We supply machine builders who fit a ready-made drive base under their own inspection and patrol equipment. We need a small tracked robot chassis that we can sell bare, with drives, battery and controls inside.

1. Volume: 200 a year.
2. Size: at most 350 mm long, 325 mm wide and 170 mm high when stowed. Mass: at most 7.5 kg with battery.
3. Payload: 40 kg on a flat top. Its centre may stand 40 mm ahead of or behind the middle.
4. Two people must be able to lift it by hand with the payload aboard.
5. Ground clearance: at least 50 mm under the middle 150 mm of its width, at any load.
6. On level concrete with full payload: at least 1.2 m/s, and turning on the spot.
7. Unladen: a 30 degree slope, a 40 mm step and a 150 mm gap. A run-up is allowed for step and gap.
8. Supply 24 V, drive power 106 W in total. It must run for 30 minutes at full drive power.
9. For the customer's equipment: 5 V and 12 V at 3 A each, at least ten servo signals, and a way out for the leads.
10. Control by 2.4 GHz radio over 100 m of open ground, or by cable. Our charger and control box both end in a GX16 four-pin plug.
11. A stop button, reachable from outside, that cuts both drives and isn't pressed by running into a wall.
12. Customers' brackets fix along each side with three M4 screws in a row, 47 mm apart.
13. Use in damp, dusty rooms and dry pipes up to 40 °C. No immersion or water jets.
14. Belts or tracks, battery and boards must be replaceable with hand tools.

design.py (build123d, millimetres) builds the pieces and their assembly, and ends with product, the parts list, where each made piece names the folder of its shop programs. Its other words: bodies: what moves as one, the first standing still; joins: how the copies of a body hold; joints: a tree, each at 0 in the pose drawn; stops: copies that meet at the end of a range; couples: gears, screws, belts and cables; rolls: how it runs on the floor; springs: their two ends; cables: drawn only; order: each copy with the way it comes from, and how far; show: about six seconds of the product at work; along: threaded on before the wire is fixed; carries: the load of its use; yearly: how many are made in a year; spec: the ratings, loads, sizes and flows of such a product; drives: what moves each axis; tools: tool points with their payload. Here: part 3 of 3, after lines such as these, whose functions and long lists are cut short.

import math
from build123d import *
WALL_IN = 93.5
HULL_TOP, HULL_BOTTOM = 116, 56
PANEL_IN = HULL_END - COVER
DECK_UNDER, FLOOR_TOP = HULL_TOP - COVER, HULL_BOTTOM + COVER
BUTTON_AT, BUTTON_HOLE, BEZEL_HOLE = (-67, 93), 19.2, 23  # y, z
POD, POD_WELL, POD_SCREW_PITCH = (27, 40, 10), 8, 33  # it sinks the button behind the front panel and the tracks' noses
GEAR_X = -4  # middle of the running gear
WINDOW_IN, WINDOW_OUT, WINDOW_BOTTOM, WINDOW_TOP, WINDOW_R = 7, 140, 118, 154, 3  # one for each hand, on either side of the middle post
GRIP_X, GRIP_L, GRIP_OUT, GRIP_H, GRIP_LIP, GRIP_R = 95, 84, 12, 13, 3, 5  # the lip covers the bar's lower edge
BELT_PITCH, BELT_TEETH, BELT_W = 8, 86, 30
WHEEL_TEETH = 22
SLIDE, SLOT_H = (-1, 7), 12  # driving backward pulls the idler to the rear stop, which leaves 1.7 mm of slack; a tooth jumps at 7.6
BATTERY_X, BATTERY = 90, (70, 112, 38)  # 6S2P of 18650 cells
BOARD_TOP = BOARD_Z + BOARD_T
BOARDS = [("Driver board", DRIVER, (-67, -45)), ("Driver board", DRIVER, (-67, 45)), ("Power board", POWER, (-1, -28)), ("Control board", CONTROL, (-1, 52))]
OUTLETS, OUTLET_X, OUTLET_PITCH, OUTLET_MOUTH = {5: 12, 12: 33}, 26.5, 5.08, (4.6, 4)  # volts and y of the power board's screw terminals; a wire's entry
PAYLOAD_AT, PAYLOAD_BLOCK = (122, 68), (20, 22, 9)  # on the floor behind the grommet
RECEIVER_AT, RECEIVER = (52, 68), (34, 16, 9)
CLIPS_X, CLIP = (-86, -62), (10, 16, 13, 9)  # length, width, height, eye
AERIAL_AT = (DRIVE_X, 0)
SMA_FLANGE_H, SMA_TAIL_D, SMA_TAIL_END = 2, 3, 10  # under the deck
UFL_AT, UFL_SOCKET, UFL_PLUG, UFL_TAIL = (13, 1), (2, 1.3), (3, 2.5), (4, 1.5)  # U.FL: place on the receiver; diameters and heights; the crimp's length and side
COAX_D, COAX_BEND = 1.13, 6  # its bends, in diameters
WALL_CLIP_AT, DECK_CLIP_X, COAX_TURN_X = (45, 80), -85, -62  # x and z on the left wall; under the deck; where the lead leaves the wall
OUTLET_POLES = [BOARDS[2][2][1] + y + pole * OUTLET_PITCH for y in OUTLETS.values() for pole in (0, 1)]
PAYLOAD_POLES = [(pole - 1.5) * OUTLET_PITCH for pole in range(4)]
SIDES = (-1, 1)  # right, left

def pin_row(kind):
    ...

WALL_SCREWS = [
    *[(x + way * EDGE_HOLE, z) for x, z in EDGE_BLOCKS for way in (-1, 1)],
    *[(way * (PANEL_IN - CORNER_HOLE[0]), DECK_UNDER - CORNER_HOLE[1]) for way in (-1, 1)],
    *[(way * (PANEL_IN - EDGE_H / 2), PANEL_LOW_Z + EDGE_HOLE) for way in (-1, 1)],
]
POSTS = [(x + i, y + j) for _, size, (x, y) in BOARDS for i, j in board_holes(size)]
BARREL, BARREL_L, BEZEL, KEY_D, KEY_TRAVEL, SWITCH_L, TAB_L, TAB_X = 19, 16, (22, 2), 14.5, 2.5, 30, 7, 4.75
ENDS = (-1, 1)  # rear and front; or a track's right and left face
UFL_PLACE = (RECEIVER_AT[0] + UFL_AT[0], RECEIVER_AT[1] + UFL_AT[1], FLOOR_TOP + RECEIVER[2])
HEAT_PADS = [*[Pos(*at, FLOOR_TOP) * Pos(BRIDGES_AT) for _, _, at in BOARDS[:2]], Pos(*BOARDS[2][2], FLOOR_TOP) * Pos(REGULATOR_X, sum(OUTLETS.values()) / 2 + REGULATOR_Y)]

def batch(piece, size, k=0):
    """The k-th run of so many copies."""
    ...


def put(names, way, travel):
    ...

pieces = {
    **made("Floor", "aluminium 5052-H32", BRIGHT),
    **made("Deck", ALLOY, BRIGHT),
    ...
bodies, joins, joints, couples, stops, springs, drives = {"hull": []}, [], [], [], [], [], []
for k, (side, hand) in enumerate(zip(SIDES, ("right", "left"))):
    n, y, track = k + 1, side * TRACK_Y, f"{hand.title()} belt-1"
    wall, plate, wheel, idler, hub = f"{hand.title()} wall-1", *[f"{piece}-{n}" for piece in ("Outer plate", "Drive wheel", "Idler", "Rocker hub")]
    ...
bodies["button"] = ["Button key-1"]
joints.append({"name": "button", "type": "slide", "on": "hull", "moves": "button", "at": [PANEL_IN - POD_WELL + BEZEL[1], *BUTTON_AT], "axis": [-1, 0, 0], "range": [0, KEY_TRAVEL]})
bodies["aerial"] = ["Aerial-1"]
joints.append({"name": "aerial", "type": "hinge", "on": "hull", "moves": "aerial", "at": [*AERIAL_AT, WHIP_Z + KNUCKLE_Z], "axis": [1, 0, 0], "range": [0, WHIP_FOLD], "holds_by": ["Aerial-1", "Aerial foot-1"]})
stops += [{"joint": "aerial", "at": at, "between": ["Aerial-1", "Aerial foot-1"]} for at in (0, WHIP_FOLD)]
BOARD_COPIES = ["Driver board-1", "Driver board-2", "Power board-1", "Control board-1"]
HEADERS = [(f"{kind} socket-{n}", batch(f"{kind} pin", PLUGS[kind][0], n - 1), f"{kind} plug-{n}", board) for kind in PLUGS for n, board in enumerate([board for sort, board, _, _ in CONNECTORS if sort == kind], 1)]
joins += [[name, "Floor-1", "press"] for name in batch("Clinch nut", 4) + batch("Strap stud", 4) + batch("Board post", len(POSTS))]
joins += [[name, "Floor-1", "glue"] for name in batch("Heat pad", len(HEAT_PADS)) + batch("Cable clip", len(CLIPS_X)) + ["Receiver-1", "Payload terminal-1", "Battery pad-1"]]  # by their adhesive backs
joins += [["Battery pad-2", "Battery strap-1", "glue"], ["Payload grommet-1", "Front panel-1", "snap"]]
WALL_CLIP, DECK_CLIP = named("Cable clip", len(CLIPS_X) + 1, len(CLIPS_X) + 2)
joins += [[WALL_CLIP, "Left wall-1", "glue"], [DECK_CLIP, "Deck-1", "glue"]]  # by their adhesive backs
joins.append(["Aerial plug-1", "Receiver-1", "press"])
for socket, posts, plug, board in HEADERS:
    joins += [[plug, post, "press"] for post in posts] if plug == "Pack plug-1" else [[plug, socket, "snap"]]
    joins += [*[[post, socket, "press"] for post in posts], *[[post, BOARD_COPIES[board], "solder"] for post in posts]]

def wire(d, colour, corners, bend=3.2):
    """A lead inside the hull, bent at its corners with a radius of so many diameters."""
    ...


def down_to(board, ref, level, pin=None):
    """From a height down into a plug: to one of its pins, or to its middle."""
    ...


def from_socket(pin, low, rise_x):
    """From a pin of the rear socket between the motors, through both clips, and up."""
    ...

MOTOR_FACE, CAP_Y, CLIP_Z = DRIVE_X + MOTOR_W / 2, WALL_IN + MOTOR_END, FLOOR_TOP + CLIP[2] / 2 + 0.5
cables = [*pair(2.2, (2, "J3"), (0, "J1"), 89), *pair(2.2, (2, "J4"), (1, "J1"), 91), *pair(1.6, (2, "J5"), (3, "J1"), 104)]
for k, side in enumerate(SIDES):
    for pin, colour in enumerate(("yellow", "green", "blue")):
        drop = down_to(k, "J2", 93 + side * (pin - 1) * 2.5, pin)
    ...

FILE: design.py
for pin, (colour, signal) in enumerate((("red", "orange"), ("black", "brown"))):
    drop = down_to(2, "J1", 95, 1 - pin)
    cables.append(wire(3.4, colour, [(BATTERY_X - BATTERY[0] / 2, *drop[0][1:]), *drop]))
    tab = (PANEL_IN - POD_WELL - SWITCH_L - TAB_L, BUTTON_AT[0] + ENDS[pin] * TAB_X, BUTTON_AT[1])
    cables.append(wire(1.4, "white", [tab, (BATTERY_X - BATTERY[0] / 2, *tab[1:]), *down_to(2, "J2", tab[2], pin)]))
    run = from_socket(2 + pin, CLIP_Z - 2, -46)
    cables.append(wire(1.8, colour, [*run, (*run[-1][:2], 87), *down_to(2, "J6", 87, pin)]))
    run = from_socket(1 - pin, CLIP_Z + 2, -50)
    cables.append(wire(1.4, signal, [*run, (*run[-1][:2], 107), *down_to(3, "J5", 107, 1 + pin)]))
LEAD_Z, MOUTH_X, MOUTH_Z, BLOCK_Z = FLOOR_TOP + RECEIVER[2], BOARDS[2][2][0] + OUTLET_X + OUTLET_MOUTH[0], BOARD_TOP + OUTLET_MOUTH[1], FLOOR_TOP + PAYLOAD_BLOCK[2] / 2
for pin, colour in enumerate(("brown", "red", "orange")):
    lead = (RECEIVER_AT[0] - 13, RECEIVER_AT[1] + pin_row("Signal")[pin])
    cables.append(wire(1.2, colour, [(*lead, LEAD_Z), (*lead, 84), *down_to(3, "J4", 84, pin)]))
for k, (y, pole, colour) in enumerate(zip(OUTLET_POLES, PAYLOAD_POLES, ("red", "black", "yellow", "black"))):
    rise, lane, level = MOUTH_X + 6, PAYLOAD_AT[1] + pole, 95 - 2 * k
    cables.append(wire(1.8, colour, [(MOUTH_X, y, MOUTH_Z), (rise, y, MOUTH_Z), (rise, y, level), (rise, lane, level), (76, lane, level), (76, lane, BLOCK_Z), (PAYLOAD_AT[0] - PAYLOAD_BLOCK[0] / 2, lane, BLOCK_Z)]))
# The coaxial lead is tied to the clips on wall and deck; the slack between them lets the deck lift until a hand reaches the plug
EYE = CLIP_Z - FLOOR_TOP
lead, lane, level, low = Vector(UFL_PLACE) + (0, UFL_TAIL[0], UFL_PLUG[1] - UFL_TAIL[1] / 2), WALL_IN - EYE, DECK_UNDER - EYE, DECK_UNDER - SMA_TAIL_END - 8
cables.append(wire(COAX_D, "black", [
    lead, lead + (0, 4, 0), (lead.X, lane, WALL_CLIP_AT[1]), (COAX_TURN_X, lane, WALL_CLIP_AT[1]), (COAX_TURN_X, lane - 20, level), (COAX_TURN_X, AERIAL_AT[1], level),
    (DECK_CLIP_X - 10, AERIAL_AT[1], level), (DECK_CLIP_X - 20, AERIAL_AT[1], low), (*AERIAL_AT, low), (*AERIAL_AT, DECK_UNDER - SMA_TAIL_END)], COAX_BEND))

ABOVE, BELOW, AHEAD, BEHIND = (0, 0, 1), (0, 0, -1), (1, 0, 0), (-1, 0, 0)


def bearing(piece, n):
    return [f"{piece} inner-{n}", f"{piece} outer-{n}"]


def tensioner_steps(m, way):
    """Anchor, guide, spring and slider are put together on the bench. Drawn short by a nut on the guide's tip, they go on the axle and are screwed to their plate as one."""
    return [
        {"group": f"tensioner {m}", "steps": [
            {"put": [f"Anchor-{m}"]}, put([f"Guide washer-{m}"], BEHIND, 10), put([f"Guide screw-{m}"], BEHIND, 50), put([f"Guide nut-{m}"], AHEAD, 50), put([f"Tension spring-{m}"], AHEAD, 50), put([f"Slider-{m}"], AHEAD, 30)]},
        put([f"@tensioner {m}"], way, 20), put(batch("Anchor screw", 4, m - 1), way, 15),
    ]


def cover_steps(size, k, way):
    return [put(batch("Cover washer", size, k), way, 10), put(batch("Cover screw", size, k), way, 15)]


def wall_steps(k, side, hand):
    """A wall is built flat, with its blocks, gearmotor and standoffs, and set against the floor."""
    n, out, inward = k + 1, (0, side, 0), (0, -side, 0)
    motor = [*[f"{piece}-{n}" for piece in ("Gearhead case", "Gearhead output", "Motor stator", "Motor winding", "Hall ring", "Motor rotor")], *[name for piece in ("Gearhead race", "Motor race", "Motor cap") for name in batch(piece, 2, k)]]
    return [
        {"group": f"{hand} wall", "steps": [
            {"put": [f"{hand.title()} wall-1"]}, put(batch("Edge block", 6, k) + batch("Corner block", 2, k), inward, 20), put(batch("Wall screw", len(WALL_SCREWS), k), out, 15),
            put(motor, inward, 30), put(batch("Gearhead screw", 4, k), out, 15),
            put(batch("Standoff", 4, k), out, 20), put(batch("Frame washer", 8, k)[::2], inward, 10), put(batch("Frame screw", 8, k)[::2], inward, 20)]},
        put([f"@{hand} wall"], out, 100),
    ]


def rocker_steps(k, side, hand):
    """Hub, bridges and road wheels between their two plates; the springs stand on the bridges' pegs, and the saddles lie on the springs."""
    n, out, inward = k + 1, (0, side, 0), (0, -side, 0)
    rollers = [step for m in (2 * k + 1, 2 * k + 2) for step in (
        {"group": f"road wheel {m}", "steps": [{"put": [f"Road wheel-{m}"]}, put(bearing("Road bearing", 2 * m - 1), inward, 15), put([f"Road axle-{m}"], out, 45), put(bearing("Road bearing", 2 * m), out, 15),
                                               put([f"Road spacer-{2 * m - 1}"], inward, 10), put([f"Road spacer-{2 * m}"], out, 10)]},
        put([f"@road wheel {m}"], out, 20))]
    inner, outer = [[put(batch(piece, 4, k)[j::2], way, 15) for piece in ("Axle washer", "Axle screw", "Knee screw")] for j, way in enumerate((inward, out))]
    return [{"group": f"{hand} rocker", "steps": [
        {"put": [f"Rocker plate-{2 * n - 1}"]}, put([f"Rocker hub-{n}"], out, 10), put(batch("Rocker bridge", 2, k), ABOVE, 20), *rollers, *inner, put([f"Rocker plate-{2 * n}"], out, 15), *outer,
        put([f"Pivot bush-{2 * n - 1}"], inward, 15), put([f"Pivot bush-{2 * n}"], out, 15), put(batch("Rocker spring", 4, k), ABOVE, 15), put(batch("Spring saddle", 2, k), ABOVE, 15)]}, put([f"@{hand} rocker"], out, 45)]


def track_steps(k, side, hand):
    """One side. Belt and rocker go in while the idler lies loose in its slot; a tie round each saddle and bridge holds the springs short until the pin is in."""
    n, out, inward, flanges = k + 1, (0, side, 0), (0, -side, 0), batch("Flange", 4, k)
    return [
        {"group": f"{hand} drive wheel", "steps": [{"put": [f"Drive wheel-{n}"]}, put(flanges[:1], inward, 10), put(flanges[1:2], out, 10), put([f"Stub axle-{n}"], out, 20), put(bearing("Stub bearing", n), out, 10)]},
        put([f"@{hand} drive wheel"], out, 30), put(batch("Set screw", 2, k), ABOVE, 35),
        {"group": f"{hand} idler", "steps": [{"put": [f"Idler-{n}"]}, put(flanges[2:3], inward, 10), put(flanges[3:], out, 10), put(bearing("Idler bearing", 2 * n - 1), inward, 20), put([f"Idler axle-{n}"], out, 55), put(bearing("Idler bearing", 2 * n), out, 35),
                                             put([f"Idler spacer-{2 * n - 1}"], inward, 20), put([f"Idler spacer-{2 * n}"], out, 20)]},
        put([f"@{hand} idler"], out, 25), {"put": [f"{hand.title()} belt-1"], "in_place": "wound"}, *rocker_steps(k, side, hand),
        put([f"Outer plate-{n}"], out, 25), put(batch("Frame washer", 8, k)[1::2], out, 10), put(batch("Frame screw", 8, k)[1::2], out, 20),
        put([f"Pivot shim-{2 * n}"], out, 10), put([f"Pivot pin-{n}"], out, 60), put([f"Pivot shim-{2 * n - 1}"], inward, 15), put([f"Pivot clip-{n}"], BELOW, 20),
        *tensioner_steps(k + 2, inward), *tensioner_steps(3 * k + 1, out),
    ]


def board_steps(board):
    name = BOARD_COPIES[board]
    return [{"group": name.lower(), "steps": [{"put": [name]}, put([part for socket, posts, _, on in HEADERS if on == board for part in (socket, *posts)], ABOVE, 10)]}, put([f"@{name.lower()}"], ABOVE, 60)]


HANDS = [(k, side, hand) for k, (side, hand) in enumerate(zip(SIDES, ("right", "left")))]
order = [
    {"put": ["Floor-1"]}, put(batch("Board post", len(POSTS)) + batch("Strap stud", 4), BELOW, 15), put(batch("Clinch nut", 2), AHEAD, 10), put(batch("Clinch nut", 2, 1), BEHIND, 10),
    *[step for hand in HANDS for step in wall_steps(*hand)], *cover_steps(4, 4, BELOW),
    *[step for hand in HANDS for step in track_steps(*hand)],
    put(["Payload terminal-1", "Receiver-1", "Battery pad-1", *batch("Heat pad", len(HEAT_PADS)), *batch("Cable clip", len(CLIPS_X))], ABOVE, 60), put([WALL_CLIP], (0, -1, 0), 15),
    *[step for board in range(len(BOARDS)) for step in board_steps(board)], put(batch("Board screw", len(POSTS)), ABOVE, 15),
    put(["Battery-1"], ABOVE, 60), {"group": "strap", "steps": [{"put": ["Battery strap-1"]}, put(["Battery pad-2"], BELOW, 50)]}, put(["@strap"], ABOVE, 60), put(batch("Strap nut", 4), ABOVE, 15),
    {"group": "rear panel", "steps": [{"put": ["Rear panel-1"]}, put(["Socket shell-1", "Socket insert-1", "Socket pins-1"], BEHIND, 20), put(["Socket nut-1"], AHEAD, 15)]},
    put(["@rear panel"], BEHIND, 20), *cover_steps(4, 2, BEHIND), put(batch("Lip screw", 2), BEHIND, 15),
    {"group": "front panel", "steps": [
        {"put": ["Button pod-1"]}, put(["Button body-1", "Button key-1"], AHEAD, 50), put(["Button nut-1"], BEHIND, 40), put(["Front panel-1"], AHEAD, 10), put(batch("Pod screw", 2), AHEAD, 20), put(batch("Pod nut", 2), BEHIND, 10),
        put(["Payload grommet-1"], AHEAD, 10)]},
    put(["@front panel"], AHEAD, 50), *cover_steps(4, 3, AHEAD), put(batch("Lip screw", 2, 1), AHEAD, 15),
    {"group": "deck", "steps": [{"put": ["Deck-1"]}, put([DECK_CLIP], BELOW, 10), put(["Aerial socket-1"], BELOW, 15), put(["Aerial washer-1"], ABOVE, 15), put(["Aerial nut-1"], ABOVE, 15)]},
    put([*[plug for _, _, plug, _ in HEADERS], "Aerial plug-1"], ABOVE, 20), put(["@deck"], ABOVE, 55), *cover_steps(8, 0, ABOVE),     *[step for k, side, _ in HANDS for step in (put(batch("Handle grip", 2, k), (0, side, 0), 20), put(batch("Grip screw", 4, k), (0, -side, 0), 15))],
    put(["Aerial foot-1", "Aerial-1"], ABOVE, 15),
]


def drive(right, left, seconds, rock=0, backward=()):
    """A track that runs backward draws its idler to the rear stop."""
    passive = {f"{hand} {joint}": value for _, _, hand in HANDS for joint, value in (("rocker", rock), ("tensioner", SLIDE[0] if hand in backward else 0))}
    return {"move": {"right track": 360 * right, "left track": 360 * left, "roll": (right + left) / 2 * WHEEL_TEETH * BELT_PITCH, **passive}, "seconds": seconds, "steady": True}


product = {
    "name": "Tracked inspection robot chassis",
    "yearly": 200,
    "pieces": pieces,
    "bodies": bodies,
    "joins": joins,
    "joints": joints,
    "stops": stops,
    "couples": couples,
    "springs": springs,
    "rolls": {"along": [1, 0, 0], "wheels": []},
    "drives": drives,
    "tools": [{"on": "Deck-1", "at": [GEAR_X, 0, HULL_TOP], "payload_kg": 40}],
    "carries": [{"on": ["Deck-1"], "newtons": 392}],
    "cables": cables,
    "order": order,
    "show": [
        {"move": {"button": KEY_TRAVEL}, "seconds": 0.4},
        drive(1, 1, 1.1), drive(1.5, 1.5, 0.6, rock=-5), drive(2.5, 2.5, 1.2, rock=5), drive(3, 3, 0.6), drive(4, 2, 1, backward=["left"]), drive(1, -1, 1.5, backward=["right", "left"]),
    ],
    "spec": {"size": [None, 290, None], "grams": 6800, "volts": 24, "watts": 106, "loads": [
        *[{"joint": entry["joint"], "newton_metres": entry["peak"]} for entry in drives],
        *[{"on": "Right wall-1", "newtons": newtons, "way": [0, 0, 1], "at": [x, -WALL_IN, WINDOW_TOP]} for x, newtons in ((-GRIP_X, 74), (GRIP_X, 156))],  # lifted by both handles, with the payload 40 mm ahead
    ]},
}
